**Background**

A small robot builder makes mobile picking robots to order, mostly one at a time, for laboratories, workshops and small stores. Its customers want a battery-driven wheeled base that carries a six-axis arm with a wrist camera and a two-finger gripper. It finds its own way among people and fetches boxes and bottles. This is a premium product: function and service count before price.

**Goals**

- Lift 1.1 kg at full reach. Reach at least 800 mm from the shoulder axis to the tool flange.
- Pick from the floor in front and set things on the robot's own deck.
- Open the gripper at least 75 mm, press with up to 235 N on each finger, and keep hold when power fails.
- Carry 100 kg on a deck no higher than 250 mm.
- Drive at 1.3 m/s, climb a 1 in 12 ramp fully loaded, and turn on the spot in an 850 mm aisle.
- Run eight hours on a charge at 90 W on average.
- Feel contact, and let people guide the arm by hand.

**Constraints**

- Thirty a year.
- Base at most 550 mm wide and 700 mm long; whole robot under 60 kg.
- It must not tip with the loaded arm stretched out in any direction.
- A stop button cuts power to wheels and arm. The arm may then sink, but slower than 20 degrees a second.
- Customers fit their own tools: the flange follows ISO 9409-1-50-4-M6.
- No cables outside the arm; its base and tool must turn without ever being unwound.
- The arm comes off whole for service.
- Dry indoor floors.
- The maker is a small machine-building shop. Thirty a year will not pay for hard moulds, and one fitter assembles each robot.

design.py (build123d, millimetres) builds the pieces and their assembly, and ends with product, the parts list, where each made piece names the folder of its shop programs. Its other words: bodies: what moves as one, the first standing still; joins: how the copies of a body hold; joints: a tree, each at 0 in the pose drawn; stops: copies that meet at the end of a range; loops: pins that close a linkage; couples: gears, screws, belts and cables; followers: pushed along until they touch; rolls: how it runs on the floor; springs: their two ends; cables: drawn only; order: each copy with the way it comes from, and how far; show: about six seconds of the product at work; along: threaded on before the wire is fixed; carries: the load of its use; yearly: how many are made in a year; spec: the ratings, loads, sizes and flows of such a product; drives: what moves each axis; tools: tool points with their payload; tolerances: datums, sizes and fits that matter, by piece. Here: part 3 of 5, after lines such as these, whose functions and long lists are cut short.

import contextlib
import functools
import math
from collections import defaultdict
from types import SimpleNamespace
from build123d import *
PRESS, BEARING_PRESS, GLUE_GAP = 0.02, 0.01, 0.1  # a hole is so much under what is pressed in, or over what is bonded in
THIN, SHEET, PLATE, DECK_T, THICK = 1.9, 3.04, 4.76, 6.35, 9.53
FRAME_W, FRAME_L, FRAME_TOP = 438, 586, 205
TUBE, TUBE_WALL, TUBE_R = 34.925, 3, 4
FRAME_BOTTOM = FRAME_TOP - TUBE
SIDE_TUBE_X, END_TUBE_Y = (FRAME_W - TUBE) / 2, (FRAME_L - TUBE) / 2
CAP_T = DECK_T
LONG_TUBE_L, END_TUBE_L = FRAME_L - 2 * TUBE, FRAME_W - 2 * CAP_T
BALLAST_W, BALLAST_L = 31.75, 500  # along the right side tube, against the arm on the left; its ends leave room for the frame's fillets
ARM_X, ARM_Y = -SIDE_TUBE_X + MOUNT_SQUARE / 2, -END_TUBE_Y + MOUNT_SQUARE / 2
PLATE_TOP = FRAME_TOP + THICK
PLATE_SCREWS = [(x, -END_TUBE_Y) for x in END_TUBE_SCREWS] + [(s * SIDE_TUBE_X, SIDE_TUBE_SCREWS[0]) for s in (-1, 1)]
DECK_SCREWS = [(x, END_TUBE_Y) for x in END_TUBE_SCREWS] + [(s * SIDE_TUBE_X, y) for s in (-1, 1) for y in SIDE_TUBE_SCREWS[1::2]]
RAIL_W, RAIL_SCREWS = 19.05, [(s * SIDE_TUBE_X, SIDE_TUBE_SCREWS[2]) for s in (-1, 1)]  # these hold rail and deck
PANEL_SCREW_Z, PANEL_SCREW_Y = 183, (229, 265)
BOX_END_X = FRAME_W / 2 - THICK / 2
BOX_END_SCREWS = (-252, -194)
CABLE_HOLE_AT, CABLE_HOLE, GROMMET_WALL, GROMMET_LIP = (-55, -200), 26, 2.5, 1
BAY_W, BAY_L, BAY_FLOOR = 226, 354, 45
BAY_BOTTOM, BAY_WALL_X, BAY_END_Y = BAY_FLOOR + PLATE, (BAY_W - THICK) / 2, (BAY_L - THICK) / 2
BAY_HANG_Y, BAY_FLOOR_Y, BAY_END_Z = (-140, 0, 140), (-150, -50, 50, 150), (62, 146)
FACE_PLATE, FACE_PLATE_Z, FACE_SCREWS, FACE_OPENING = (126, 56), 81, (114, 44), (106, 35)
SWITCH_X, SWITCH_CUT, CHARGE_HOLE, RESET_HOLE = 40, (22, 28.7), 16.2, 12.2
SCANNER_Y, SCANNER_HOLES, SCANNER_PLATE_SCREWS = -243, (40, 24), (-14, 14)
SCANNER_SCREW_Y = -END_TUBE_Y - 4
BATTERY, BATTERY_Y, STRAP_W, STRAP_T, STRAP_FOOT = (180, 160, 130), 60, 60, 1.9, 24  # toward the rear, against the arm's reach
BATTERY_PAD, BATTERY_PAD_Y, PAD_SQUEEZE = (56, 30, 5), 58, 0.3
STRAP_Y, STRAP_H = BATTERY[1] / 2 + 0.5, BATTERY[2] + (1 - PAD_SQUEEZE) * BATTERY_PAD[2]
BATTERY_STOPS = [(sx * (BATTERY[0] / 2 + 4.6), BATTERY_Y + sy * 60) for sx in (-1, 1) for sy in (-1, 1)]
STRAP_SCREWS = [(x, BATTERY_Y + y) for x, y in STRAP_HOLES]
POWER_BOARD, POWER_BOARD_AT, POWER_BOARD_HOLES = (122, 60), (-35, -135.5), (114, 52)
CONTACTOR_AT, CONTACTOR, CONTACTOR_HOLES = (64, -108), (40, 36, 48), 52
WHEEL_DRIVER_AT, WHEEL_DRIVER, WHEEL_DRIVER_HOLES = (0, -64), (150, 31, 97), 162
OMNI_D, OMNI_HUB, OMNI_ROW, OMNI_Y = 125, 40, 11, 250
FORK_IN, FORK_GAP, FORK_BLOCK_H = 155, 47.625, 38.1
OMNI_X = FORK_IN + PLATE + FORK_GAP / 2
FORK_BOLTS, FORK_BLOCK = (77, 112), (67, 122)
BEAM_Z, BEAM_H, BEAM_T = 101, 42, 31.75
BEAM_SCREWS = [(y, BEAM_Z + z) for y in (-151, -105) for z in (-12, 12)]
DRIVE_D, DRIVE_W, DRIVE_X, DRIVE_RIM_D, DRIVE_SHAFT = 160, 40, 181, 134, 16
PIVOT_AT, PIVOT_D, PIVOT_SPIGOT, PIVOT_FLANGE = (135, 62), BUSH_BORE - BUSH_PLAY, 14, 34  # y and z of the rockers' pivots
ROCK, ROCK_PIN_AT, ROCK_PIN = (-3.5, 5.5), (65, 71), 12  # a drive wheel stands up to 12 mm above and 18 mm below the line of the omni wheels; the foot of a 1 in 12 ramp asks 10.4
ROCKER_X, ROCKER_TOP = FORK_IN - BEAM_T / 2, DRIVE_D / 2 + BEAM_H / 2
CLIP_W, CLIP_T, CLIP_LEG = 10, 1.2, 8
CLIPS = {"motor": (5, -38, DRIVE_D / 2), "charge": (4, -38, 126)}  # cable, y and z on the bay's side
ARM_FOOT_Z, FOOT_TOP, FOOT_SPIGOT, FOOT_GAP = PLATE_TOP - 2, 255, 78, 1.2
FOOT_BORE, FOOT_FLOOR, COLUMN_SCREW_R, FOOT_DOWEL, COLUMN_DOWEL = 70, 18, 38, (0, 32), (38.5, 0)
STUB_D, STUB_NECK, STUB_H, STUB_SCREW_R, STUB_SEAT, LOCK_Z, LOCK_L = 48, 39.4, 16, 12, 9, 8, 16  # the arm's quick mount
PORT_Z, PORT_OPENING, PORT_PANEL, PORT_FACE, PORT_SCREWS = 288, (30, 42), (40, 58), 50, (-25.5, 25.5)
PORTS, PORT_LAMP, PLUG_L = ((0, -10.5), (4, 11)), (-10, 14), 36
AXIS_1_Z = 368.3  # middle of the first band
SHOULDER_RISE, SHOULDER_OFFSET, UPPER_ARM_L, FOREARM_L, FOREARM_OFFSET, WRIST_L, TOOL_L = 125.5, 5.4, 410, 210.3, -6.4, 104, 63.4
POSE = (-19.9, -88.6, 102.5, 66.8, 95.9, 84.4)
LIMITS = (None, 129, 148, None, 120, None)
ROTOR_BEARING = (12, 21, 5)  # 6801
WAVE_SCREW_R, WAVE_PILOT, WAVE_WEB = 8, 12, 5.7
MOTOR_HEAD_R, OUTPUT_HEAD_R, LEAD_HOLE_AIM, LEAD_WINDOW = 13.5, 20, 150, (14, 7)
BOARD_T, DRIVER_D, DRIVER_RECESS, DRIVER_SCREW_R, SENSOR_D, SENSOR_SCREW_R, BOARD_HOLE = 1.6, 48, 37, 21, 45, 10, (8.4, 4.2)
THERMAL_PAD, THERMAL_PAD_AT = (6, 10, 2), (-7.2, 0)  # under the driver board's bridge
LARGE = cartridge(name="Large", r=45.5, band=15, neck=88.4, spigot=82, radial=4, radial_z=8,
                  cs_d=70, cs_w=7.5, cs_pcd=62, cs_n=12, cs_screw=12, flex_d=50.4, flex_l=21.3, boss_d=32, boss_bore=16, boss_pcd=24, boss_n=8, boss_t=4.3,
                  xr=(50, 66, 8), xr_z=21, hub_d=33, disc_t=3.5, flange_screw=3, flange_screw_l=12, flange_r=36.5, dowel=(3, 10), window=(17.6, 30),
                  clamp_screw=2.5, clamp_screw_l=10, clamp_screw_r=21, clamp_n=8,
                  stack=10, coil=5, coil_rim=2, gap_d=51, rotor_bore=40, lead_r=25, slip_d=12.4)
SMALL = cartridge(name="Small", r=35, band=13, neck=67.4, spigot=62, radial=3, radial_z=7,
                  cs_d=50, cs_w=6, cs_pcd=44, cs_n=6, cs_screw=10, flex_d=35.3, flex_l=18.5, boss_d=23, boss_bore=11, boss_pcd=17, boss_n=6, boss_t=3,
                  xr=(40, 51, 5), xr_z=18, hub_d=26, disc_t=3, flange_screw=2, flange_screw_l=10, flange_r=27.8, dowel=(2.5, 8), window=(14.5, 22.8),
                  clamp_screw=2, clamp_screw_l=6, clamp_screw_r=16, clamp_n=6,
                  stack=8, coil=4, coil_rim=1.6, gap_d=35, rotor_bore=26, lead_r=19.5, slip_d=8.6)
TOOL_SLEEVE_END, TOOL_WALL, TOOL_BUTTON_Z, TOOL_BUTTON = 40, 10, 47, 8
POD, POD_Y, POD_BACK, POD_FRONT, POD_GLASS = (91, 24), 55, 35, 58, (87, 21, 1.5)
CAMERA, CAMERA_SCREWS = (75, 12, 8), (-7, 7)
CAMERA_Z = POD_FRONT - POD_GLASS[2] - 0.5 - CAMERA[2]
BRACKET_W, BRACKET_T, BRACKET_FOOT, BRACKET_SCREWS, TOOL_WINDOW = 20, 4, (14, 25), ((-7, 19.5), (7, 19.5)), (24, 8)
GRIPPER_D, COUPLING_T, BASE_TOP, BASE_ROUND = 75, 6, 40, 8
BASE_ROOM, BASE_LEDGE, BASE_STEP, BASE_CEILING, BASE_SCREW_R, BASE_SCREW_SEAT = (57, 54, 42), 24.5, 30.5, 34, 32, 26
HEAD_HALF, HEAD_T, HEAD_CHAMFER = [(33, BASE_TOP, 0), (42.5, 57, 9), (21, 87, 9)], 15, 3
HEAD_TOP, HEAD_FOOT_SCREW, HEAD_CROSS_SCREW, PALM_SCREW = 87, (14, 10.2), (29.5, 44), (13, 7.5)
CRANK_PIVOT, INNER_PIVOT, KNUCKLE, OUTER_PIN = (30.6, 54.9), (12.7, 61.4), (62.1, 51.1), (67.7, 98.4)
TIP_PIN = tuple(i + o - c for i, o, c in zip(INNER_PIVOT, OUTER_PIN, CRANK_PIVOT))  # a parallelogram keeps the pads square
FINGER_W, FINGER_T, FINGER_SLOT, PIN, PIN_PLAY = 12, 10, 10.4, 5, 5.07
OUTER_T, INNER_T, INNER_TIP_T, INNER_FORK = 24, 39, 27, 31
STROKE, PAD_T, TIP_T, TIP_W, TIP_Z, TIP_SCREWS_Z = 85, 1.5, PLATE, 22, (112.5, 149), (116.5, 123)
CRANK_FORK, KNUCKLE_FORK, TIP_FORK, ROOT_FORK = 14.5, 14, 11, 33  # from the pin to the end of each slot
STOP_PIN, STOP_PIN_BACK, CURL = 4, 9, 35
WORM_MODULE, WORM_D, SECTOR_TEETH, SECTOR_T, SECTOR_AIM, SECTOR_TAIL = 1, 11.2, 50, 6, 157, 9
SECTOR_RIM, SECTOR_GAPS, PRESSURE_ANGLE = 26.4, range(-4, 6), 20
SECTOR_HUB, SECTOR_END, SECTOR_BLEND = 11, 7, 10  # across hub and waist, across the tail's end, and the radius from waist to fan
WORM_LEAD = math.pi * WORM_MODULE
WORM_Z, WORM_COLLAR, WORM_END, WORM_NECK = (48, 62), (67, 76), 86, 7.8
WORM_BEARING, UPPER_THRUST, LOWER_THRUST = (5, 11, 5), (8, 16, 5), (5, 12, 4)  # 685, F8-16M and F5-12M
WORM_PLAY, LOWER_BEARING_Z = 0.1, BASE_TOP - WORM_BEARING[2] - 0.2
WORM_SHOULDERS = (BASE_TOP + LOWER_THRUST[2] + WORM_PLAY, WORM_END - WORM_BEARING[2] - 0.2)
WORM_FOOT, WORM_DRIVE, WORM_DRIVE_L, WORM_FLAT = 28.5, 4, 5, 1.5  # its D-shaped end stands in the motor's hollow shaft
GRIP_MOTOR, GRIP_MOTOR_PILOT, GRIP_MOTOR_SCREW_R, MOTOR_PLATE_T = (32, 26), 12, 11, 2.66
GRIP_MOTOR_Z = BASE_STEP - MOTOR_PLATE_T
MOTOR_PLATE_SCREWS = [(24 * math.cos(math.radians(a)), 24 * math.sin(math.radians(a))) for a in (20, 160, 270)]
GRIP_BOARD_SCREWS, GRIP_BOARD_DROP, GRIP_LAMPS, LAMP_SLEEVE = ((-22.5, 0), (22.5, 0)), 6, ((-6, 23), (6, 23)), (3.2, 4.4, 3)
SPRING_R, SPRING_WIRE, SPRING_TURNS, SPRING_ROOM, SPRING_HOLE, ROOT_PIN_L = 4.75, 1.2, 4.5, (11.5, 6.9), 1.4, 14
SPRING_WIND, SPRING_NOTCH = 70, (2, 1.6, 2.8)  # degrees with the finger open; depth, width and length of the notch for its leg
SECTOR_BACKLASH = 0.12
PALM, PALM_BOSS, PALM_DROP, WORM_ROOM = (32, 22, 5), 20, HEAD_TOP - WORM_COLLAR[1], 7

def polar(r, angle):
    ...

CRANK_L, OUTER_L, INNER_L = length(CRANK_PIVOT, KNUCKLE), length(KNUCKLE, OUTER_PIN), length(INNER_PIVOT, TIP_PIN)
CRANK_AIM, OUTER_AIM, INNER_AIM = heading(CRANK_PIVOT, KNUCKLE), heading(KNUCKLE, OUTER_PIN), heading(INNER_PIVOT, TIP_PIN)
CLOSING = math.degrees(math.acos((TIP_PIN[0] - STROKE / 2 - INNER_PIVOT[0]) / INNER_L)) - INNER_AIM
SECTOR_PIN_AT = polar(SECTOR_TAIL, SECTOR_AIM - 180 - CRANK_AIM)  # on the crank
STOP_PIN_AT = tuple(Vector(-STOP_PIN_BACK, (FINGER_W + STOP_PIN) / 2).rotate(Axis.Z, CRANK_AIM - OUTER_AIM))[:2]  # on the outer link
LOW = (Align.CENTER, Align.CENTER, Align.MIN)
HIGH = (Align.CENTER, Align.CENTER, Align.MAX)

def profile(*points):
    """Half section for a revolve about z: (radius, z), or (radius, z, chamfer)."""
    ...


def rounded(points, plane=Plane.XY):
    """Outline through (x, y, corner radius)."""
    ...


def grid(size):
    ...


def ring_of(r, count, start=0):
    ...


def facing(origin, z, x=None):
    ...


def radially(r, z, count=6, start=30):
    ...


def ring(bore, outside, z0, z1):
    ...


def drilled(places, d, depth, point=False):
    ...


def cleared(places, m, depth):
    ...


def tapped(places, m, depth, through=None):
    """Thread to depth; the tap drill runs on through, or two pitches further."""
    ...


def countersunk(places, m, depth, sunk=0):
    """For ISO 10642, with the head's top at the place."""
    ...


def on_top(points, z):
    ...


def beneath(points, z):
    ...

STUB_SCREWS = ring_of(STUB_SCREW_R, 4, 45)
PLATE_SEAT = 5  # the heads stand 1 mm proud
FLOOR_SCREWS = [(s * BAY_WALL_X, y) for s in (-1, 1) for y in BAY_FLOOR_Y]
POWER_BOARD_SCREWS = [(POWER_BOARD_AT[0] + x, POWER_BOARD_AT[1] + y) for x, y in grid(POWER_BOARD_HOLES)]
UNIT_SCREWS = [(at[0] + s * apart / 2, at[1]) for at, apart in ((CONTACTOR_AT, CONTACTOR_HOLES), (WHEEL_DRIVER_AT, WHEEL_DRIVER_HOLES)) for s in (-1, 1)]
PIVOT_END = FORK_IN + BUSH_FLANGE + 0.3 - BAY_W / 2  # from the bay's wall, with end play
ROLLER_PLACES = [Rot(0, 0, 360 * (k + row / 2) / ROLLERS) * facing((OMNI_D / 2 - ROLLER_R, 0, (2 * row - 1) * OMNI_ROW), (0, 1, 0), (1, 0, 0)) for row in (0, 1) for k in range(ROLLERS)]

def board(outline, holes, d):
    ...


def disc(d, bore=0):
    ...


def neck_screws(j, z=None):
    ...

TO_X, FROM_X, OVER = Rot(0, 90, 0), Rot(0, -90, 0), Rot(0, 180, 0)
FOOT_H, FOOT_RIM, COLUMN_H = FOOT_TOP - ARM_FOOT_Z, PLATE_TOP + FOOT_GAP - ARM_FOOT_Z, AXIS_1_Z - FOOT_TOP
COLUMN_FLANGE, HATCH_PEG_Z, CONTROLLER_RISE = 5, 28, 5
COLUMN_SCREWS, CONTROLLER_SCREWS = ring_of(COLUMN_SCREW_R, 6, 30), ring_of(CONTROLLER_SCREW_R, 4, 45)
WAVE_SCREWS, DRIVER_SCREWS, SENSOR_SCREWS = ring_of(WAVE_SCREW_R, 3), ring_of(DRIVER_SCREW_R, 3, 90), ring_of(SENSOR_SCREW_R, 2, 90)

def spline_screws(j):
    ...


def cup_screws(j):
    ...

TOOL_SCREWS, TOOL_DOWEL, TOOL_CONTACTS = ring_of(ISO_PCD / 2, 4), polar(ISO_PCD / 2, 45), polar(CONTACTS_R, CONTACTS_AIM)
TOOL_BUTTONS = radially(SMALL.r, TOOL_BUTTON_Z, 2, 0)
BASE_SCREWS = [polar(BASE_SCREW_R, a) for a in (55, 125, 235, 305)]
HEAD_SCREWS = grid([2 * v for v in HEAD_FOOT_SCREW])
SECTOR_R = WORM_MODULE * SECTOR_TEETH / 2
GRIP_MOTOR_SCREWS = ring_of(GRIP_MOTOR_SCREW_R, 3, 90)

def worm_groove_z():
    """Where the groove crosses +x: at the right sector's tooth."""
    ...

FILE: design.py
def make_worm():
    tip, root, neck, flank = WORM_D / 2 + WORM_MODULE, WORM_D / 2 - 1.25 * WORM_MODULE, WORM_NECK / 2, math.tan(math.radians(PRESSURE_ANGLE))
    seat, journal, washer = WORM_DRIVE / 2, WORM_BEARING[0] / 2, UPPER_THRUST[0] / 2
    foot_z, step_z = WORM_SHOULDERS
    half = lambda r: WORM_LEAD / 4 + (r - WORM_D / 2) * flank
    with BuildPart() as turn:
        with BuildLine() as path:
            Helix(WORM_LEAD, WORM_LEAD, WORM_D / 2)
        sweep(profile((root, -half(root)), (tip + 0.3, -half(tip + 0.3)), (tip + 0.3, half(tip + 0.3)), (root, half(root))), path.line, is_frenet=True)
    with BuildPart() as worm:
        revolve(profile((0, WORM_FOOT), (seat, WORM_FOOT, 0.3), (seat, WORM_FOOT + WORM_DRIVE_L), (journal, WORM_FOOT + WORM_DRIVE_L), (journal, foot_z), (neck, foot_z, 0.2), (neck, WORM_Z[0]), (tip, WORM_Z[0], 0.8), (tip, WORM_Z[1]), (neck, WORM_Z[1]),
                        (neck, WORM_COLLAR[0]), (tip, WORM_COLLAR[0]), (tip, WORM_COLLAR[1], 0.3), (washer, WORM_COLLAR[1]), (washer, step_z, 0.3), (journal, step_z), (journal, WORM_END, 0.3), (0, WORM_END)), Axis.Z)
        with Locations((0, WORM_FLAT, WORM_FOOT)):
            Box(WORM_DRIVE, 1, WORM_DRIVE_L, align=(Align.CENTER, Align.MIN, Align.MIN), mode=Mode.SUBTRACT)
        for k in range(-3, 3):
            with Locations((0, 0, worm_groove_z() + k * WORM_LEAD)):
                add(turn.part, mode=Mode.SUBTRACT)
    return worm.part


GAP_AIMS = [(k - 0.25) * 360 / SECTOR_TEETH for k in SECTOR_GAPS]


def sector_blank():
    """A fan that ends in the gaps beside its nine teeth. Its waist is as wide as the hub, from which the tail tapers."""
    first, last, hub, end = GAP_AIMS[0], GAP_AIMS[-1], SECTOR_HUB / 2, SECTOR_END / 2
    flank = 90 + math.degrees(math.asin((hub - end) / SECTOR_TAIL))
    with BuildSketch() as blank:
        with BuildLine():
            CenterArc((0, 0), SECTOR_RIM, first, last - first)
            Polyline(polar(SECTOR_RIM, last), (0, 0), polar(SECTOR_RIM, first))
        make_face()
        Rectangle(SECTOR_R / 2, SECTOR_HUB, align=(Align.MIN, Align.CENTER))
        fillet(blank.vertices().filter_by_position(Axis.X, hub, SECTOR_R / 2), SECTOR_BLEND)
        Circle(hub)
        with Locations((-SECTOR_TAIL, 0)):
            Circle(end)
        Polygon(*[Vector(x, 0) + polar(r, s * flank) for x, r, s in ((0, hub, 1), (-SECTOR_TAIL, end, 1), (-SECTOR_TAIL, end, -1), (0, hub, -1))], align=None)
    return blank.sketch


def sector_flank(x, z, side):
    """The point of a sector's flank that is touched by the worm's, x in front of the worm's axis and z beside it."""
    r, slope, screw = math.hypot(x, z), side * math.tan(math.radians(PRESSURE_ANGLE)), WORM_LEAD / math.tau
    along = side * (WORM_LEAD / 4 + SECTOR_BACKLASH / 2) - (r - WORM_D / 2) * slope + screw * math.atan2(z, x)
    touch = (x - WORM_D / 2) / (slope * x / r + screw * z / r**2)  # there the flank's normal meets the pitch line
    return Vector(CRANK_PIVOT[0] - x, touch, 0).rotate(Axis.Z, math.degrees((along - touch) / SECTOR_R))


def sector_gap():
    """What the worm's thread sweeps out between two teeth."""
    crest, shallow = WORM_D / 2 + 1.25 * WORM_MODULE, CRANK_PIVOT[0] - SECTOR_RIM - 0.2
    with BuildPart() as gap:
        for k in range(-2, 3):
            z = k * (SECTOR_T / 4 + 0.05)
            deep = math.sqrt(crest**2 - z**2)
            left, right = [[sector_flank(x, z, side) for x in (deep, (deep + shallow) / 2, shallow)] for side in (1, -1)]
            with BuildSketch(Plane.XY.offset(z)):
                with BuildLine():
                    for flank in (left, right):
                        ThreePointArc(*flank)
                    ThreePointArc(left[0], (left[0] + right[0]).normalized() * (CRANK_PIVOT[0] - deep), right[0])
                    Line(left[-1], right[-1])
                make_face()
        loft()
    return gap.part


def make_sector():
    """A throated bronze worm wheel, in molybdenum disulphide grease. The worm touches it along lines: at the hardest grip 360 MPa on the flanks and 55 MPa of shear at the roots.

    The teeth lie a quarter pitch off its middle: turned over, it meets the worm's other side.
    """
    gap = sector_gap()
    with BuildPart() as sector:
        extrude(sector_blank(), SECTOR_T / 2, both=True)
        Torus(CRANK_PIVOT[0], WORM_D / 2 - WORM_MODULE, mode=Mode.SUBTRACT)  # the throat
        with Locations(*[Rot(0, 0, aim) for aim in GAP_AIMS]):
            add(gap, mode=Mode.SUBTRACT)
        drilled([Pos(0, 0, SECTOR_T / 2)], PIN_PLAY, SECTOR_T)
        drilled([Pos(-SECTOR_TAIL, 0, SECTOR_T / 2)], 3 - PRESS, SECTOR_T)
    return sector.part


def bar(l):
    with BuildSketch() as outline:
        SlotCenterPoint((l / 2, 0), (l, 0), FINGER_W)
    return outline.sketch


def fork(x0, x1, gap, corner=0):
    """Cuts a slot from x0 to x1 between two cheeks."""
    with BuildSketch(Plane.XZ) as slot:
        with Locations(((x0 + x1) / 2, 0)):
            RectangleRounded(x1 - x0, gap, corner) if corner else Rectangle(x1 - x0, gap)
    extrude(slot.sketch, 20, both=True, mode=Mode.SUBTRACT)


def make_crank():
    with BuildPart() as crank:
        extrude(bar(CRANK_L), FINGER_T / 2, both=True)
        fork(-12, CRANK_FORK, SECTOR_T + 0.1)
        drilled(on_top([(0, 0), (CRANK_L, 0)], FINGER_T / 2), PIN_PLAY, FINGER_T)
        drilled([Pos(*SECTOR_PIN_AT, FINGER_T / 2)], 3 - PRESS, FINGER_T)
    return crank.part


def make_outer_link():
    r = FINGER_W / 2
    with BuildPart() as outer:
        with BuildSketch() as outline:
            add(bar(OUTER_L))
            add(rounded([(0, 0, 0), (24, 0, 0), (24, r, 0), (STOP_PIN_AT[0] + 1.5, STOP_PIN_AT[1] + 6, 5), (-0.7 * r, 0.7 * r, 0)]))  # lobe of the stop pin
            fillet(outline.vertices().sort_by_distance((24, r, 0))[0], 10)
        extrude(amount=OUTER_T / 2, both=True)
        fork(-12, KNUCKLE_FORK, FINGER_SLOT)
        fork(OUTER_L - TIP_FORK, OUTER_L + 12, FINGER_SLOT)
        drilled(on_top([(0, 0), (OUTER_L, 0)], OUTER_T / 2), PIN - PRESS, OUTER_T)
        drilled([Pos(*STOP_PIN_AT, OUTER_T / 2)], STOP_PIN - PRESS, OUTER_T)
    return outer.part


def make_inner_link():
    with BuildPart() as inner:
        extrude(bar(INNER_L), INNER_T / 2, both=True)
        for s in (-1, 1):
            extrude(rounded([(35, s * INNER_T / 2, 0), (41, s * INNER_TIP_T / 2, 3), (70, s * INNER_TIP_T / 2, 0), (70, s * INNER_T / 2, 0)], Plane.XZ), 10, both=True, mode=Mode.SUBTRACT)
        fork(-12, ROOT_FORK, INNER_FORK, 2.5)
        fork(INNER_L - TIP_FORK, INNER_L + 12, FINGER_SLOT, 2.5)
        drilled(on_top([(0, 0), (INNER_L, 0)], INNER_T / 2), PIN - PRESS, INNER_T)
        drilled(on_top([(16, 0), (23, 0)], INNER_T / 2), 2.5, INNER_T)
        with BuildSketch(Plane.YZ.offset(-FINGER_W / 2)):
            with Locations((0, INNER_FORK / 2)):
                SlotOverall(2 * SPRING_NOTCH[2], SPRING_NOTCH[1], rotation=90)
        extrude(amount=SPRING_NOTCH[0], mode=Mode.SUBTRACT)  # open toward the root's end and the head: it takes the spring's leg as the link slides on
    return inner.part


TIP_BACK = STROKE / 2 + PAD_T + TIP_T
UPSTAND = 7.5


def make_phalanx():
    """Drawn in x and z of the gripper."""
    with BuildPart() as phalanx:
        with BuildSketch() as outline:
            SlotCenterPoint((Vector(TIP_PIN) + Vector(OUTER_PIN)) / 2, OUTER_PIN, FINGER_W - 1)
            add(rounded([(TIP_BACK, 104, 0), (TIP_BACK + UPSTAND, 104, 0), (TIP_BACK + UPSTAND, 128, 3), (TIP_BACK, 128, 0)]))
            for x in (TIP_BACK, TIP_BACK + UPSTAND):
                fillet(outline.vertices().sort_by_distance((x, 109, 0))[0], 1.7)
        extrude(amount=FINGER_T / 2, both=True)
        drilled(on_top([TIP_PIN, OUTER_PIN], FINGER_T / 2), PIN_PLAY, FINGER_T)
        cleared([facing((TIP_BACK + UPSTAND, z, 0), (1, 0, 0)) for z in TIP_SCREWS_Z], 3, UPSTAND)
    return phalanx.part


def tip_outline():
    return rounded([(TIP_Z[0], -TIP_W / 2, 1), (TIP_Z[1], -TIP_W / 2, 4), (TIP_Z[1], TIP_W / 2, 4), (TIP_Z[0], TIP_W / 2, 1)])


def make_fingertip():
    with BuildPart() as tip:
        extrude(tip_outline(), TIP_T)
        tapped(on_top([(z, 0) for z in TIP_SCREWS_Z], TIP_T), 3, TIP_T, TIP_T)
    return tip.part


def make_pad():
    with BuildPart() as pad:
        extrude(tip_outline(), PAD_T)
    return pad.part


def make_motor_plate():
    """The worm's end centres motor and plate before the screws are tightened."""
    with BuildPart() as plate:
        extrude(disc(BASE_ROOM[1] - 0.6, GRIP_MOTOR_PILOT + 0.3), MOTOR_PLATE_T)
        countersunk(on_top(GRIP_MOTOR_SCREWS, MOTOR_PLATE_T), 2, MOTOR_PLATE_T)
        cleared(on_top(MOTOR_PLATE_SCREWS, MOTOR_PLATE_T), 2.5, MOTOR_PLATE_T)
        tapped(on_top(GRIP_BOARD_SCREWS, MOTOR_PLATE_T), 2.5, MOTOR_PLATE_T, MOTOR_PLATE_T)
        drilled(on_top(GRIP_LAMPS, MOTOR_PLATE_T), LAMP_SLEEVE[1] + GLUE_GAP, MOTOR_PLATE_T)  # the lamps' leads
    return plate.part


def make_gripper_board():
    return board(disc(BASE_ROOM[0] - 1, GRIP_MOTOR[0] + 1.4), GRIP_BOARD_SCREWS, 2.7)


def make_grip_motor():  # an 18 mm flat motor with an 8 mm planetary stage
    (d, l), pilot = GRIP_MOTOR, GRIP_MOTOR_PILOT / 2
    with BuildPart() as case:
        revolve(profile((0, -l), (d / 2, -l, 1), (d / 2, 0, 0.3), (pilot, 0), (pilot, 1.5), (4.05, 1.5), (4.05, -6), (0, -6)), Axis.Z)
        drilled(on_top(GRIP_MOTOR_SCREWS, 0), 2, 5)
    return case.part


def make_grip_motor_shaft():
    top, bore = 5.2, WORM_DRIVE + 0.05
    with BuildPart() as shaft:
        revolve(profile((0, -5.9), (4, -5.9), (4, top, 0.3), (0, top)), Axis.Z)
        with BuildSketch():
            Circle(bore / 2)
            with Locations((0, WORM_FLAT + 0.03)):
                Rectangle(bore, 1, align=(Align.CENTER, Align.MIN), mode=Mode.SUBTRACT)
        extrude(amount=top, mode=Mode.SUBTRACT)
    return shaft.part


def make_finger_spring():
    """Left-handed, with a leg along the axis at each end; it gives 190 N mm with the finger open, and 65 with it shut."""
    wire, pitch = SPRING_WIRE / 2, 1.02 * SPRING_WIRE
    start, height = wire + 0.05, SPRING_TURNS * pitch
    with BuildPart() as spring:
        with BuildLine() as turns:
            Helix(pitch, height, SPRING_R, (0, 0, start), lefthand=True)
        with BuildSketch(Plane(turns.line @ 0, z_dir=turns.line % 0)):
            Circle(wire)
        sweep(path=turns.line, is_frenet=True)
        for x, z, align in ((SPRING_R, start, HIGH), (-SPRING_R, start + height, LOW)):
            with Locations((x, 0, z)):
                Cylinder(wire - 0.02, 3.2, align=align)
    return spring.part


def make_thrust_washer(bore, outside, height, turning):
    """The shaft washer with balls and cage, or the housing washer."""
    with BuildPart() as washer:
        add(ring(bore, outside - 0.2, 0, 0.7 * height - 0.02) if turning else ring(bore + 0.2, outside, 0.7 * height, height))
    return washer.part


# ================================================================== where each copy lies, on which body, and when it goes in
# Every screw takes medium thread locker, which also seals the holes that open into a reducer's grease; the omni wheels' axles have lock nuts.
PLACES, BODIES = defaultdict(list), defaultdict(list, base=[])
JOINS, JOINTS, COUPLES, DRIVES, STOPS, LOOPS, FOLLOWERS, SPRINGS, WHEELS = [], [], [], [], [], [], [], [], []
ORDER = [[]]
UP, DOWN = (0, 0, 1), (0, 0, -1)


def point(place, x=0.0, y=0.0, z=0.0):
    return [round(v, 4) for v in (place * Pos(x, y, z)).position]


def way(place, local=UP):
    return [round(v, 6) for v in (place * Pos(*local)).position - place.position]


def copy_of(piece, body, place):
    PLACES[piece].append(place)
    BODIES[body].append(name := f"{piece}-{len(PLACES[piece])}")
    return name


def step(names, direction, travel):
    last = ORDER[-1][-1] if ORDER[-1] else None
    ORDER[-1].append({"put": list(names), **({"from": direction, "travel": travel} if last else {})})


def fit(piece, body, place, local=UP, travel=30, **joined):
    """One copy, put in along a direction of its own; joined: kind of join and the copy it joins."""
    name = copy_of(piece, body, place)
    step([name], way(place, local), travel)
    JOINS.extend([name, other, kind] for kind, others in joined.items() for other in ([others] if isinstance(others, str) else others))
    return name


def fit_all(piece, body, frame, places, travel=None):
    """Screws, washers and pins: those that come the same way go in at one step."""
    alike = defaultdict(list)
    for place in places:
        alike[tuple(way(frame * place))].append(copy_of(piece, body, frame * place))
    for direction, names in alike.items():
        step(names, list(direction), travel or float(piece.rpartition("x")[2]) + 4)
    return [name for names in alike.values() for name in names]


def fit_unit(parts, place, local=UP, travel=30):
    """The parts of one bought unit, (piece, body) each, at one step."""
    names = [copy_of(piece, body, place) for piece, body in parts]
    step(names, way(place, local), travel)
    return names


def fit_bearing(size, inner_body, outer_body, place, local=UP, travel=30):
    return fit_unit([(f"{size} inner ring", inner_body), (f"{size} outer ring", outer_body)], place, local, travel)


@contextlib.contextmanager
def built_aside(name, direction=UP, travel=60):
    ORDER.append([])
    yield
    steps = ORDER.pop()
    ORDER[-1] += [{"group": name, "steps": steps}, {"put": ["@" + name], "from": list(direction), "travel": travel}]


def hinge(name, on, moves, place, local=UP, **more):
    JOINTS.append({"name": name, "type": "hinge", "on": on, "moves": moves, "at": point(place), "axis": way(place, local), **more})


WORLD = Location()


def across(side, x, y=0.0, z=0.0):
    """A place on the right (1) or left (-1) side whose z points outward."""
    return facing((side * x, y, z), (side, 0, 0), (0, side, 0))


def lengthwise(x):
    return facing((x, 0, 0), (1, 0, 0), (0, 1, 0))


SCANNER_MOUNTS = beneath([(x, SCANNER_SCREW_Y) for x in SCANNER_PLATE_SCREWS], FRAME_BOTTOM)


def lay_out_frame():
    middle = FRAME_TOP - TUBE / 2
    front = fit("End tube", "base", Pos(0, -END_TUBE_Y, middle))
    tubes = [fit(piece, "base", Pos(s * x, 0, middle) * Rot(0, 0, s * 90), UP, 50, weld=front) for piece, x in (("Inner tube", BAY_WALL_X), ("Side tube", SIDE_TUBE_X)) for s in (-1, 1)]
    fit("Ballast bar", "base", Pos(SIDE_TUBE_X - (TUBE + BALLAST_W) / 2, 0, middle), UP, 50, weld=tubes[3])
    rear = fit("End tube", "base", Pos(0, END_TUBE_Y, middle) * Rot(0, 0, 180), (0, -1, 0), 50, weld=tubes)  # MIG fillets, ground flush under the plates
    for end, tube in ((-1, front), (1, rear)):
        for s in (-1, 1):
            fit("Tube cap", "base", facing((s * END_TUBE_L / 2 + (s - end) * CAP_T / 2, end * END_TUBE_Y, middle), (end, 0, 0), (0, end, 0)), (0, 0, s * end), 20, weld=tube)
    top = lambda x, y: (front, rear)[y > 0] if abs(y) == END_TUBE_Y else tubes[2 + (x > 0)]
    for m, seats in ((6, [(Pos(x, y, FRAME_TOP), top(x, y)) for x, y in PLATE_SCREWS + DECK_SCREWS + RAIL_SCREWS]),
                     (5, [(across(s, FRAME_W / 2, e * PANEL_SCREW_Y[0], PANEL_SCREW_Z), tubes[2 + (s > 0)]) for s in (-1, 1) for e in (-1, 1)]),
                     (4, [(place, front) for place in SCANNER_MOUNTS])):
        nuts = fit_all(f"Rivet nut M{m}", "base", WORLD, [place for place, tube in seats], 15)
        JOINS.extend([nut, tube, "crimp"] for nut, (place, tube) in zip(nuts, seats))

def lay_out_bay():
    with built_aside("bay", DOWN, 140):
        fit("Bay floor", "base", Pos(0, 0, BAY_FLOOR))
        walls = [fit("Bay side", "base", lengthwise(s * BAY_WALL_X - THICK / 2), (0, 1, 0), 30) for s in (-1, 1)]
        fit_all("Button screw M4x12", "base", WORLD, beneath(FLOOR_SCREWS, BAY_FLOOR))
        ends = [facing((0, s * (BAY_L / 2 - THICK), 0), (0, s, 0), (-s, 0, 0)) for s in (-1, 1)]
        for end in ends:
            fit("Bay end", "base", end, UP, 20)
        fit_all("Cap screw M4x20", "base", WORLD, [across(s, BAY_W / 2, e * BAY_END_Y, z) for s in (-1, 1) for e in (-1, 1) for z in BAY_END_Z])
        for s in (-1, 1):
            inside = lambda y, z: facing((s * (BAY_W / 2 - THICK), y, z), (-s, 0, 0))
            fit("Front beam", "base", facing((s * BAY_W / 2, 0, BEAM_Z), (s, 0, 0), (0, 1, 0)))
            fit_all("Cap screw M6x20", "base", WORLD, [inside(y, z) for y, z in BEAM_SCREWS])
            fit("Pivot stub", "base", across(s, BAY_W / 2, *PIVOT_AT), UP, 55)
            fit("Large washer M8", "base", inside(*PIVOT_AT), UP, 10)
            fit_all("Hex bolt M8x16", "base", inside(*PIVOT_AT), [Pos(0, 0, 2)])
        for s, wall in zip((-1, 1), walls):
            fit("Large grommet", "base", across(s, BAY_W / 2 - THICK, 0, DRIVE_D / 2), UP, 15, snap=wall)
        for s, name in ((1, "motor"), *[(-1, name) for name in CLIPS]):
            d, y, z = CLIPS[name]
            clip = facing((s * (BAY_W / 2 - THICK), y, z), (-s, 0, 0), DOWN)
            fit(f"Cable clip {d}", "base", clip, UP, 15)
            fit_all("Button screw M4x10", "base", clip, [Pos(d / 2 + CLIP_LEG, 0, 2 * CLIP_T)], 25)
        pins = [fit("Dowel 12x30", "base", across(s, BAY_W / 2 - THICK, *ROCK_PIN_AT), press=wall) for s, wall in zip((-1, 1), walls)]
        fit_all("Spacer M3x8", "base", WORLD, on_top(POWER_BOARD_SCREWS, BAY_BOTTOM), 20)
        fit("Power board", "base", Pos(*POWER_BOARD_AT, BAY_BOTTOM + 8), UP, 130)
        fit_all("Cap screw M3x14", "base", WORLD, on_top(POWER_BOARD_SCREWS, BAY_BOTTOM + 8 + BOARD_T))
        fit("Contactor", "base", Pos(*CONTACTOR_AT, BAY_BOTTOM), UP, 130)
        fit("Wheel driver", "base", Pos(*WHEEL_DRIVER_AT, BAY_BOTTOM), UP, 130)
        fit_all("Button screw M4x6", "base", WORLD, on_top(UNIT_SCREWS, BAY_BOTTOM + 2))
        fit_all("Spacer M4x10", "base", WORLD, on_top(BATTERY_STOPS, BAY_BOTTOM), 20)
        fit_all("Cap screw M4x14", "base", WORLD, on_top(BATTERY_STOPS, BAY_BOTTOM + 10))
        fit("Battery", "base", Pos(0, BATTERY_Y, BAY_BOTTOM), UP, 130)
        with built_aside("battery strap", UP, 140):
            strap = fit("Battery strap", "base", Pos(0, BATTERY_Y, BAY_BOTTOM))
            for s in (-1, 1):
                fit("Battery pad", "base", Pos(0, BATTERY_Y + s * BATTERY_PAD_Y, BAY_BOTTOM + STRAP_H), DOWN, 140, glue=strap)
        fit_all("Button screw M4x6", "base", WORLD, on_top(STRAP_SCREWS, BAY_BOTTOM + STRAP_T), 140)
        front, rear = [end * Pos(0, FACE_PLATE_Z, THICK) for end in ends]
        plate = fit("Switch plate", "base", front)
        JOINS.append([fit_unit([("Main switch housing", "base"), ("Main switch rocker", "base")], front * Pos(SWITCH_X, 0, THIN), UP, 35)[0], plate, "snap"])
        with built_aside("charging plate", way(rear), 30):
            fit("Socket plate", "base", rear)
            fit("Charging socket", "base", rear * Pos(SWITCH_X, 0), DOWN, 20)
            fit("Charging socket nut", "base", rear * Pos(SWITCH_X, 0, THIN), UP, 15)
            fit("Reset button", "base", rear * Pos(-SWITCH_X, 0, THIN), UP, 20)
            fit("Reset button nut", "base", rear * Pos(-SWITCH_X, 0) * OVER, UP, 18)
        for face in (front, rear):
            fit_all("Button screw M4x10", "base", face, on_top(grid(FACE_SCREWS), THIN))
    fit_all("Cap screw M5x12", "base", WORLD, on_top([(s * BAY_WALL_X, y) for s in (-1, 1) for y in BAY_HANG_Y], FRAME_BOTTOM + TUBE_WALL), 55)
    return pins


def lay_out_fork(name, body, side, end):
    """Fork and omni wheel at one corner; end is -1 at the front."""
    y, z = end * OMNI_Y, OMNI_D / 2
    plate_at = lambda x: facing((side * (x + PLATE / 2) + end * PLATE / 2, y, z), (-end, 0, 0), (0, -end, 0))
    outward = (0, 0, -end * side)
    fit("Fork plate", body, plate_at(FORK_IN), outward)
    fit("Fork block", body, facing((side * (FORK_IN + PLATE), y, BEAM_Z), (side, 0, 0), (0, -end, 0)))
    fit("Fork plate", body, plate_at(FORK_IN + PLATE + FORK_GAP), outward)
    outside = FORK_IN + 2 * PLATE + FORK_GAP
    fit_all("Hex bolt M8x70", body, WORLD, [across(side, outside, end * (OMNI_Y - u), BEAM_Z) for u in FORK_BOLTS])
    hub = across(side, OMNI_X, y, z)
    with built_aside(name, (0, end, 0), 100):
        wheel = [copy_of("Omni wheel body", name, hub), *[copy_of("Omni wheel roller", name, hub * place) for place in ROLLER_PLACES]]
        step(wheel, None, 0)
        for s in (-1, 1):
            face = hub * Rot(90 - 90 * s, 0, 0)
            JOINS.append([fit_bearing("Bearing 608", body, name, face * Pos(0, 0, OMNI_HUB / 2 - 7), UP, 15)[1], wheel[0], "press"])
            if s < 0:
                fit("Bearing spacer", body, hub * Pos(0, 0, 7 - OMNI_HUB / 2), UP, 40)
            fit("Wheel spacer", body, face * Pos(0, 0, OMNI_HUB / 2), UP, 10)
    fit_all("Hex bolt M8x70", body, WORLD, [across(side, outside, y, z)])
    inside = facing((side * FORK_IN, y, z), (-side, 0, 0))
    fit("Washer M8", body, inside, UP, 16)
    fit("Lock nut M8", body, inside * Pos(0, 0, 1.6), UP, 16)
    hinge(name, body, name, Pos(side * OMNI_X, y, z), (1, 0, 0))
    WHEELS.append([name, *wheel[1:]])


def lay_out_side(side, hand, pin):
    rocker, wheel = f"{hand} rocker", f"{hand} wheel"
    pivot, hub = across(side, 0, *PIVOT_AT), across(side, DRIVE_X, 0, DRIVE_D / 2)
    with built_aside(rocker, (side, 0, 0), 60):
        beam = fit("Rocker", rocker, lengthwise(side * ROCKER_X - BEAM_T / 2))
        for place in (pivot * Pos(0, 0, FORK_IN), pivot * Pos(0, 0, FORK_IN - BEAM_T) * OVER):
            fit("Pivot bush", rocker, place, UP, 15, press=beam)
        motor = fit_unit([("Hub motor stator", rocker), ("Hub motor rotor", wheel), ("Hub motor tyre", wheel)], hub, UP, 45)
        fit("Shaft nut M16", rocker, across(side, FORK_IN - BEAM_T, 0, DRIVE_D / 2) * OVER, UP, 12)
        fit_all("Set screw M8x12", rocker, WORLD, [Pos(side * ROCKER_X, 0, DRIVE_D / 2 + DRIVE_SHAFT / 2 - 1 + 12)])
    fit("Large washer M8", "base", pivot * Pos(0, 0, BAY_W / 2 + PIVOT_END), UP, 10)
    fit_all("Hex bolt M8x16", "base", pivot, [Pos(0, 0, BAY_W / 2 + PIVOT_END + 2)])
    hinge(rocker, "base", rocker, Pos(side * FORK_IN, *PIVOT_AT), (1, 0, 0), range=list(ROCK), holds_by="load")  # the floor bears both its wheels
    STOPS.extend({"joint": rocker, "at": a, "between": [beam, pin]} for a in ROCK)
    hinge(wheel, rocker, wheel, Pos(side * DRIVE_X, 0, DRIVE_D / 2), (1, 0, 0))
    DRIVES.append({"joint": wheel, "by": motor[:2], "rated": 6, "peak": 18, "speed": 1080, "brake": True})
    WHEELS.append([wheel, motor[2]])
    lay_out_fork(f"{hand} front omni", "base", side, -1)
    lay_out_fork(f"{hand} rear omni", rocker, side, 1)


def lay_out_joint(n, j, stator, output, fixed, driven, arrives):
    """Cartridge n, built aside. stator, output: its two frames; fixed, driven: their bodies; arrives: the way it comes from."""
    size, rotor = j.name, f"rotor {n}"
    with built_aside(f"joint {n}", arrives, 60):
        outer_seat = fit(f"{size} output ring", driven, output)
        dowels = fit_all("Dowel {}x{}".format(*j.dowel), driven, output, on_top(ring_of(j.flange_r, 3), j.ring_top - j.dowel[1] / 2))
        JOINS.extend([dowel, outer_seat, "press"] for dowel in dowels)
        fit_bearing(f"{size} roller bearing", fixed, driven, stator * Pos(0, 0, j.xr_z), UP, 15)
        fit(f"{size} gear housing", fixed, stator, DOWN, 40)
        clamp = fit(f"{size} clamp ring", fixed, stator * Pos(0, 0, j.xr_top), UP, 10)
        fit_all(f"Cap screw M{j.clamp_screw}x{j.clamp_screw_l}", fixed, stator, beneath(ring_of(j.clamp_screw_r, j.clamp_n), j.clamp_seat), 40)
        fit("Output encoder ring", fixed, stator * Pos(0, 0, j.clamp_top), UP, 10, glue=clamp)
        with built_aside(f"torque sensor {n}", way(output), 35):
            flange = fit(f"{size} torque flange", driven, output)
            fit(f"{size} output seal", driven, output * Pos(0, 0, j.xr_z + 2.45), DOWN, 15)
            fit("Strain gauge", driven, output * Pos(0, -j.gauge_r, j.disc_top), UP, 10, glue=flange)
        fit_all(f"Countersunk screw M{j.flange_screw}x{j.flange_screw_l}", driven, output, on_top(ring_of(j.flange_r, 6, 30), j.disc_top))
        fit(f"{size} friction shim", driven, output * Pos(0, 0, j.boss_z), DOWN, 35)
        flexspline = fit(f"{size} flexspline", driven, output, DOWN, 35)
        fit(f"{size} washer ring", driven, output * Pos(0, 0, j.boss_z - j.boss_t - THIN), DOWN, 30)
        fit_all("Cap screw M3x12", driven, output, beneath(ring_of(j.boss_pcd / 2, j.boss_n), j.boss_z - j.boss_t - THIN), 40)
        fit(f"{size} circular spline", fixed, stator, DOWN, 15)
        fit_all(f"Cap screw M3x{j.cs_screw}", fixed, stator, beneath(spline_screws(j), j.cs_rear))
        with built_aside(f"motor {n}", way(stator, DOWN), 40):
            cup = fit(f"{size} motor cup", fixed, stator)
            stack = fit_unit([(f"{size} stator stack", fixed), (f"{size} stator windings", fixed)], stator * Pos(0, 0, j.stack_z), UP, 30)[0]
            with built_aside(rotor, way(stator), 35):
                spindle = fit(f"{size} spindle", fixed, stator)
                races = [fit_bearing("Bearing 6801", fixed, rotor, stator * Pos(0, 0, j.bearing_z + k * ROTOR_BEARING[2]), UP, 50) for k in (0, 1)]
                fit("Circlip 12", fixed, stator * Pos(0, 0, j.bearing_top), UP, 40)
                carrier = fit(f"{size} rotor carrier", rotor, stator, UP, 50, press=[outer for inner, outer in races])
                fit("Snap ring 21", rotor, stator * Pos(0, 0, j.bearing_z), DOWN, 12)
                magnets = fit(f"{size} rotor magnets", rotor, stator * Pos(0, 0, j.stack_z - 2), DOWN, 30, glue=carrier)
                fit("Motor encoder ring", rotor, stator * Pos(0, 0, j.carrier_end - 1), DOWN, 12, glue=carrier)
            fit(f"{size} grease shield", fixed, stator * Pos(0, 0, j.shield_z), UP, 40, glue=cup)
            wave = fit(f"{size} wave generator", rotor, stator, UP, 30)
            fit_all("Cap screw M2.5x10", rotor, stator, on_top(WAVE_SCREWS, j.cs_rear + WAVE_WEB))
        JOINS.extend([[stack, cup, "glue"], [spindle, cup, "press"], *[[inner, spindle, "press"] for inner, outer in races]])
        fit_all("Cap screw M2x6", fixed, stator, beneath(cup_screws(j), j.rear - 2.5), 35)
        slip = fit_unit([(f"{size} slip ring body", driven), (f"{size} slip ring rotor", fixed)], stator, UP, 35)  # it drops in before the boards, plugs first, and lifts out again
        JOINS.append([slip[0], flange, "glue"])  # a bead of silicone
        for piece, body, place, head_r in (("Driver board" if j is LARGE else "Small driver board", fixed, stator * beneath([(0, 0)], j.cup_end)[0], MOTOR_HEAD_R), ("Sensor board", driven, output * Pos(0, 0, j.hub_top), OUTPUT_HEAD_R)):
            with built_aside(f"{piece.lower()} {n}", way(place), 15):
                bare = fit(piece, body, place)
                fit("Encoder read head", body, place * Pos(head_r, 0, 0), DOWN, 10, solder=bare)
                if body == fixed:
                    fit("Thermal pad", body, place * Pos(*THERMAL_PAD_AT), DOWN, 10, glue=bare)
        fit_all("Cap screw M2x5", fixed, stator, beneath(DRIVER_SCREWS, j.cup_end - BOARD_T))
        fit_all("Cap screw M2x5", driven, output, on_top(SENSOR_SCREWS, j.hub_top + BOARD_T))
    hinge(rotor, fixed, rotor, stator)
    COUPLES.append({"follows": rotor, "drive": f"axis {n}", "ratio": -100, "between": [wave, flexspline], "unit": True})
    rated, peak, speed = (50, 74, 80) if j is LARGE else (9, 34, 70)  # large: 0.75 N m x 100 x 0.7 = 52; the stretched arm with its payload asks 46 of axis 2
    DRIVES.append({"joint": f"axis {n}", "by": [stack, magnets], "rated": rated, "peak": peak, "speed": speed, "brake": False})


FOOT = Pos(ARM_X, ARM_Y, ARM_FOOT_Z)
SHOULDER = Pos(ARM_X, ARM_Y, AXIS_1_Z) * Rot(0, 0, POSE[0])
UPPER_ARM = SHOULDER * Pos(SHOULDER_OFFSET, 0, SHOULDER_RISE) * Rot(POSE[1], 0, 0)
FOREARM = UPPER_ARM * Pos(0, 0, UPPER_ARM_L) * Rot(POSE[2], 0, 0)
WRIST_1 = FOREARM * Pos(FOREARM_OFFSET, 0, FOREARM_L) * Rot(0, 0, POSE[3])
WRIST_2 = WRIST_1 * Pos(0, 0, WRIST_L) * Rot(POSE[4], 0, 0)
TOOL = WRIST_2 * Pos(0, 0, WRIST_L) * Rot(0, 0, POSE[5])
GRIPPER = TOOL * Pos(0, 0, TOOL_L)
ARM_BODIES = ["base", "shoulder", "upper arm", "forearm", "wrist 1", "wrist 2", "tool"]
# Size, motor side and output side of each cartridge; the last has its motor in the tool module.
CARTRIDGES = [(LARGE, Pos(ARM_X, ARM_Y, AXIS_1_Z), SHOULDER),
              (LARGE, SHOULDER * Pos(SHOULDER_OFFSET, 0, SHOULDER_RISE) * TO_X, UPPER_ARM * TO_X),
              (LARGE, UPPER_ARM * Pos(0, 0, UPPER_ARM_L) * FROM_X, FOREARM * FROM_X),
              (SMALL, FOREARM * Pos(FOREARM_OFFSET, 0, FOREARM_L), WRIST_1),
              (SMALL, WRIST_1 * Pos(0, 0, WRIST_L) * TO_X, WRIST_2 * TO_X),
              (SMALL, TOOL * OVER, WRIST_2 * Pos(0, 0, WRIST_L) * OVER)]
LINKS = [("Shoulder", SHOULDER), ("Upper arm", UPPER_ARM), ("Forearm", FOREARM), ("Wrist link", WRIST_1), ("Wrist link", WRIST_2 * Pos(0, 0, WRIST_L) * OVER)]
SLIT_TURN = (45, 0, 0, 90, 0, 0)  # the bands' slits face down or back
PORT = Pos(ARM_X, ARM_Y, PORT_Z)


def lay_out_mount():
    with built_aside("arm plate", UP, 30):
        plate = fit("Arm plate", "base", Pos(0, 0, FRAME_TOP))
        fit("Grommet", "base", Pos(*CABLE_HOLE_AT, FRAME_TOP), UP, 15, snap=plate)
        fit("Dowel 6x12", "base", FOOT * Pos(*FOOT_DOWEL, -7), UP, 12, press=plate)  # sets the zero of axis 1
        fit("Box end", "base", lengthwise(FRAME_W / 2 - THICK), (0, 1, 0), 20)
        fit_all("Countersunk screw M3x16", "base", WORLD, beneath([(BOX_END_X, y) for y in BOX_END_SCREWS], FRAME_TOP))
    fit_all("Cap screw M6x16", "base", WORLD, on_top(PLATE_SCREWS, PLATE_TOP - PLATE_SEAT))
    fit("Arm stub", "base", FOOT, UP, 15)
    fit_all("Cap screw M6x16", "base", FOOT, on_top(STUB_SCREWS, STUB_SEAT), 26)


def lay_out_column(foot):
    fit("Dowel 3x10", "base", FOOT * Pos(*COLUMN_DOWEL, FOOT_H + 1.5 - 6), UP, 12, press=foot)
    fit_all("Spacer M3x5", "base", FOOT, on_top(CONTROLLER_SCREWS, FOOT_FLOOR), 35)
    fit("Arm controller", "base", FOOT * Pos(0, 0, FOOT_FLOOR + CONTROLLER_RISE), UP, 40)
    fit_all("Cap screw M3x12", "base", FOOT, on_top(CONTROLLER_SCREWS, FOOT_FLOOR + CONTROLLER_RISE + BOARD_T), 40)
    column = fit("Column", "base", Pos(ARM_X, ARM_Y, FOOT_TOP), UP, 20)
    fit_all("Cap screw M3x10", "base", FOOT, on_top(COLUMN_SCREWS, FOOT_H + 1.5 + COLUMN_FLANGE), 120)
    with built_aside("port panel", (1, 0, 0), 30):
        panel = fit("Port panel", "base", PORT)
        for (socket, nut), at in zip((("Power socket", "Socket nut M16"), ("Network socket", "Socket nut M12")), PORTS):
            fit(socket, "base", PORT * facing((PORT_FACE - 2.5, *at), (1, 0, 0)), DOWN, 25)
            fit(nut, "base", PORT * facing((PORT_FACE, *at), (1, 0, 0)), UP, 15)
        fit("Green lamp", "base", PORT * facing((PORT_FACE - 3.5, *PORT_LAMP), (1, 0, 0)), DOWN, 15, glue=panel)
    fit_all("Button screw M3x8", "base", PORT, [facing((PORT_FACE, 0, z), (1, 0, 0)) for z in PORT_SCREWS])
    return column


def lay_out_tool(arrives):
    with built_aside("tool module", arrives, 60):
        housing = fit("Tool housing", "tool", TOOL)
        pod = fit("Camera pod", "tool", TOOL, DOWN, 65, glue=housing)
        bracket = copy_of("Camera bracket", "tool", TOOL)  # from inside, through the window
        ORDER[-1].append({"put": [bracket], "path": [[l * c for c in way(TOOL, local)] for l, local in ((38, (0, -1, 0)), (60, DOWN))]})
        fit_all("Countersunk screw M3x16", "tool", TOOL, on_top(BRACKET_SCREWS, TOOL_L - 0.2))
        fit("Camera", "tool", TOOL * Pos(0, POD_Y, CAMERA_Z), UP, 15)  # on heat-conducting paste
        fit_all("Cap screw M2x10", "tool", TOOL, on_top([(x, POD_Y) for x in CAMERA_SCREWS], CAMERA_Z + CAMERA[2] - 2))
        front = TOOL * Pos(0, POD_Y, POD_FRONT - POD_GLASS[2])
        glass = fit("Pod glass", "tool", front, UP, 10, glue=pod)  # on acrylic tape
        fit("Lens window", "tool", front, UP, 10, glue=glass)
        fit("Tool socket", "tool", TOOL * Pos(*TOOL_CONTACTS, TOOL_L - TOOL_WALL), DOWN, 65, glue=housing)
        for place in TOOL_BUTTONS:
            fit("Guide button", "tool", TOOL * place, UP, 12, glue=housing)
        fit("Dowel 6x12", "tool", TOOL * Pos(*TOOL_DOWEL, TOOL_L - 7), UP, 12, press=housing)
    return housing


def lay_out_links(column):
    necks = [column]
    for k, (j, stator, output) in enumerate(CARTRIDGES):
        near, far, last = ARM_BODIES[k], ARM_BODIES[k + 1], k == 5
        outward = way(stator, DOWN if last else UP)
        hinge(f"axis {k + 1}", near, far, stator, DOWN if last else UP, **({"range": sorted(round(s * LIMITS[k] - (-POSE[k] if k == 2 else POSE[k]), 1) for s in (-1, 1))} if LIMITS[k] else {}))
        lay_out_joint(k + 1, j, stator, output, *((far, near) if last else (near, far)), outward)
        sides = [(stator, -j.radial_z), (output, j.radial_z)][::-1 if last else 1]
        fit_all(f"Countersunk screw M{j.radial}x8", near, sides[0][0], neck_screws(j, sides[0][1]))
        if last:
            necks.append(lay_out_tool(outward))
        else:
            necks.append(copy_of(LINKS[k][0], far, LINKS[k][1]))
            step(necks[-1:], outward, 50)
        fit_all(f"Countersunk screw M{j.radial}x8", far, sides[1][0], neck_screws(j, sides[1][1]))
        if k == 4:  # one screw comes from the side into the crook between the wrist links
            crook = ORDER[-1][-3]
            ORDER[-1][-3] = {"put": crook["put"], "path": [[22 * c for c in crook["from"]], [-70 * c for c in outward]]}
        fit(f"{j.name} band", far if last else near, stator * Rot(0, 0, SLIT_TURN[k]), (-1, 0, 0), 2 * j.r + 5, glue=necks[-1 if last else -2])


def lay_out_arm():
    """The arm is built and tried on the bench; it goes on and comes off whole, by two screws."""
    with built_aside("arm", UP, 25):
        foot = fit("Arm foot", "base", FOOT)
        lay_out_links(lay_out_column(foot))
    fit_all("Cone screw M8x16", "base", FOOT, radially(STUB_NECK / 2 + 0.5 + LOCK_L, LOCK_Z, 2, 0), 30)
    fit("Foot hatch", "base", FOOT, (-1, 0, 0), 20, snap=foot)
    for plug, at in zip(("Power plug", "Network plug"), PORTS):
        fit(plug, "base", PORT * facing((PORT_FACE, *at), (1, 0, 0)), UP, 15)


def lay_out_finger(hand, flat, over):
    """One finger; flat: the gripper's x and z as x and y. Both come onto their pins from the head's open side."""
    crank, outer, inner, tip = (f"{hand} {part}" for part in ("crank", "outer link", "inner link", "tip"))
    at = lambda p, aim=0: flat * Pos(*p) * Rot(0, 0, aim)
    with built_aside(f"{hand} finger", way(flat * Rot(over, 0, 0)), 40):
        arm = fit("Crank", crank, at(CRANK_PIVOT, CRANK_AIM))
        sector = fit("Sector", crank, at(CRANK_PIVOT, SECTOR_AIM) * Rot(over, 0, 0), (1, 0, 0), 25)
        fit("Dowel 3x10", crank, at(CRANK_PIVOT, CRANK_AIM) * Pos(*SECTOR_PIN_AT, -5), UP, 14, press=[arm, sector])
    return SimpleNamespace(hand=hand, at=at, flat=flat, crank=crank, outer=outer, inner=inner, tip=tip, arm=arm, sector=sector)


def close_finger(f):
    spring = fit("Finger spring", "tool", f.at(INNER_PIVOT, INNER_AIM) * Pos(0, 0, HEAD_T - SPRING_ROOM[1]), UP, 12)
    inner = fit("Inner link", f.inner, f.at(INNER_PIVOT, INNER_AIM), (*polar(1, SPRING_WIND), 0), 38)
    ORDER[-1][-1]["turn"] = {"at": point(f.at(INNER_PIVOT)), "axis": way(f.flat), "angle": SPRING_WIND}  # it slides onto the slack spring's leg, and winds it as it is swung open
    for turn in (0, 180):
        fit("Pivot pin 5x14", f.inner, f.at(INNER_PIVOT) * Rot(turn, 0, 0) * Pos(0, 0, INNER_T / 2 - ROOT_PIN_L), UP, 18, press=inner)
    outer = fit("Outer link", f.outer, f.at(KNUCKLE, OUTER_AIM), (0, -1, 0), 30)
    fit("Pivot pin 5x24", f.outer, f.at(KNUCKLE) * Pos(0, 0, -OUTER_T / 2), UP, 28, press=outer)
    stop = fit("Dowel 4x24", f.outer, f.at(KNUCKLE, OUTER_AIM) * Pos(*STOP_PIN_AT, -OUTER_T / 2), UP, 28, press=outer)
    with built_aside(f"{f.hand} fingertip", way(f.flat, (0, 1, 0)), 30):
        fit("Phalanx", f.tip, f.flat)
        face = f.flat * facing((TIP_BACK, 0, 0), (-1, 0, 0), (0, 1, 0))
        tip = fit("Fingertip", f.tip, face, UP, 10)
        fit_all("Button screw M3x12", f.tip, f.flat, [facing((TIP_BACK + UPSTAND, z, 0), (1, 0, 0)) for z in TIP_SCREWS_Z])
        fit("Pad", f.tip, face * Pos(0, 0, TIP_T), UP, 10, glue=tip)
    fit("Pivot pin 5x24", f.outer, f.at(OUTER_PIN) * Pos(0, 0, -OUTER_T / 2), UP, 28, press=outer)
    fit("Pivot pin 5x26", f.inner, f.at(TIP_PIN) * Pos(0, 0, -13), UP, 30, press=inner)
    hinge(f.crank, "tool", f.crank, f.at(CRANK_PIVOT), **({"range": [0, round(CLOSING, 1)]} if f.hand == "right" else {}))
    hinge(f"{f.hand} curl", f.crank, f.outer, f.at(KNUCKLE), DOWN, range=[0, CURL])  # from the stop pin until the fingertip meets the inner link; a finger that is wide open has less
    hinge(f.tip, f.outer, f.tip, f.at(OUTER_PIN))
    hinge(f.inner, "tool", f.inner, f.at(INNER_PIVOT))
    LOOPS.append({"between": [f.tip, f.inner], "at": point(f.at(TIP_PIN)), "axis": way(f.flat)})
    FOLLOWERS.append({"joint": f"{f.hand} curl", "between": [stop, f.arm], "toward": -1})
    root = f.at(INNER_PIVOT, INNER_AIM)
    SPRINGS.append({"copy": spring, "from": ["tool", point(root, SPRING_R, 0, HEAD_T - SPRING_ROOM[1] - 2.2)], "to": [f.inner, point(root, -SPRING_R, 0, HEAD_T + 2.2)]})


def fit_thrust(which, place, local):
    """Returns the washer that turns with the worm."""
    return fit_unit([(f"{which} thrust bearing shaft washer", "worm"), (f"{which} thrust bearing housing washer", "tool")], place, local, 15)[0]


def lay_out_gripper():
    coupling = fit("Coupling", "tool", GRIPPER, UP, 15)
    fit("Contact block", "tool", GRIPPER * beneath([TOOL_CONTACTS], COUPLING_T)[0], DOWN, 12, glue=coupling)
    fit_all("Countersunk screw M6x14", "tool", GRIPPER, on_top(TOOL_SCREWS, COUPLING_T))
    right, left = GRIPPER * Rot(90, 0, 0), GRIPPER * Rot(0, 0, 180) * Rot(90, 0, 0)
    with built_aside("gripper", way(GRIPPER), 30):
        base = fit("Gripper base", "tool", GRIPPER)
        lower = fit_bearing("Bearing 685", "worm", "tool", GRIPPER * Pos(0, 0, LOWER_BEARING_Z), UP, 12)
        opening = fit_thrust("Lower", GRIPPER * Pos(0, 0, BASE_TOP + LOWER_THRUST[2]) * OVER, DOWN)  # takes the push of the fingers when they open
        back = fit("Head half", "tool", left, (0, 1, 0), 60)
        for s in (-1, 1):
            fit("Pivot pin 5x24", "tool", right * Pos(s * CRANK_PIVOT[0], CRANK_PIVOT[1], -12), UP, 30, press=back)
        fingers = [lay_out_finger("right", right, 0), lay_out_finger("left", left, 180)]
        worm = fit("Worm", "worm", GRIPPER, press=lower[0])
        ORDER[-1][-1] = {"put": [worm], "path": [[l * c for c in way(GRIPPER)] for l in (7 * WORM_LEAD, 45)], "at": point(GRIPPER), "lead": WORM_LEAD}  # screwed down between the throated sectors
        fit("Tapped head half", "tool", right, UP, 25)
        fit_all("Cap screw M2.5x16", "tool", left, [Pos(s * HEAD_CROSS_SCREW[0], HEAD_CROSS_SCREW[1], HEAD_T - 5) for s in (-1, 1)])
        fit_all("Cap screw M3x12", "tool", GRIPPER, beneath(HEAD_SCREWS, BASE_CEILING), 45)
        for place in on_top(GRIP_LAMPS, BASE_TOP - 5):
            fit("Status lamp", "tool", GRIPPER * place, DOWN, 35, glue=base)
        for finger in fingers:
            close_finger(finger)
        closing = fit_thrust("Upper", GRIPPER * Pos(0, 0, WORM_COLLAR[1]), UP)
        with built_aside("palm", way(GRIPPER), 15):
            palm = fit("Palm", "tool", GRIPPER * Pos(0, 0, HEAD_TOP))
            upper = fit_bearing("Bearing 685", "worm", "tool", GRIPPER * Pos(0, 0, WORM_END - WORM_BEARING[2]), DOWN, 15)
        JOINS.extend([[lower[1], base, "press"], [upper[1], palm, "press"], [upper[0], worm, "press"]])
        JOINS.extend([washer, worm, "glue"] for washer in (opening, closing))  # slip fits with a bearing compound that lets go
        fit_all("Countersunk screw M2.5x8", "tool", GRIPPER, on_top(grid([2 * v for v in PALM_SCREW]), HEAD_TOP + PALM[2]))
        with built_aside("finger drive", way(GRIPPER, DOWN), 35):
            plate = fit("Motor plate", "tool", GRIPPER * Pos(0, 0, GRIP_MOTOR_Z))
            for place in on_top(GRIP_LAMPS, BASE_STEP - LAMP_SLEEVE[2]):
                fit("Lamp sleeve", "tool", GRIPPER * place, DOWN, 8, glue=plate)
            motor = fit_unit([("Gripper motor", "tool"), ("Gripper motor shaft", "worm")], GRIPPER * Pos(0, 0, GRIP_MOTOR_Z), DOWN, 15)
            fit_all("Countersunk screw M2x6", "tool", GRIPPER, on_top(GRIP_MOTOR_SCREWS, BASE_STEP))
        fit_all("Cap screw M2.5x8", "tool", GRIPPER, beneath(MOTOR_PLATE_SCREWS, GRIP_MOTOR_Z), 35)
        fit_all("Spacer M2.5x6", "tool", GRIPPER, beneath(GRIP_BOARD_SCREWS, GRIP_MOTOR_Z), 30)
        fit("Gripper board", "tool", GRIPPER * beneath([(0, 0)], GRIP_MOTOR_Z - GRIP_BOARD_DROP)[0], UP, 25)
        fit_all("Cap screw M2.5x10", "tool", GRIPPER, beneath(GRIP_BOARD_SCREWS, GRIP_MOTOR_Z - GRIP_BOARD_DROP - BOARD_T), 30)
    fit_all("Cap screw M4x25", "tool", GRIPPER, on_top(BASE_SCREWS, BASE_SCREW_SEAT), 42)
    hinge("worm", "tool", "worm", GRIPPER)
    COUPLES.extend([{"follows": "worm", "drive": "right crank", "ratio": SECTOR_TEETH, "between": [worm, fingers[0].sector]},
                    {"follows": "left crank", "drive": "worm", "ratio": 1 / SECTOR_TEETH, "between": [fingers[1].sector, worm]}])
    DRIVES.append({"joint": "right crank", "by": motor, "rated": 13, "peak": 27, "speed": 80, "brake": False})
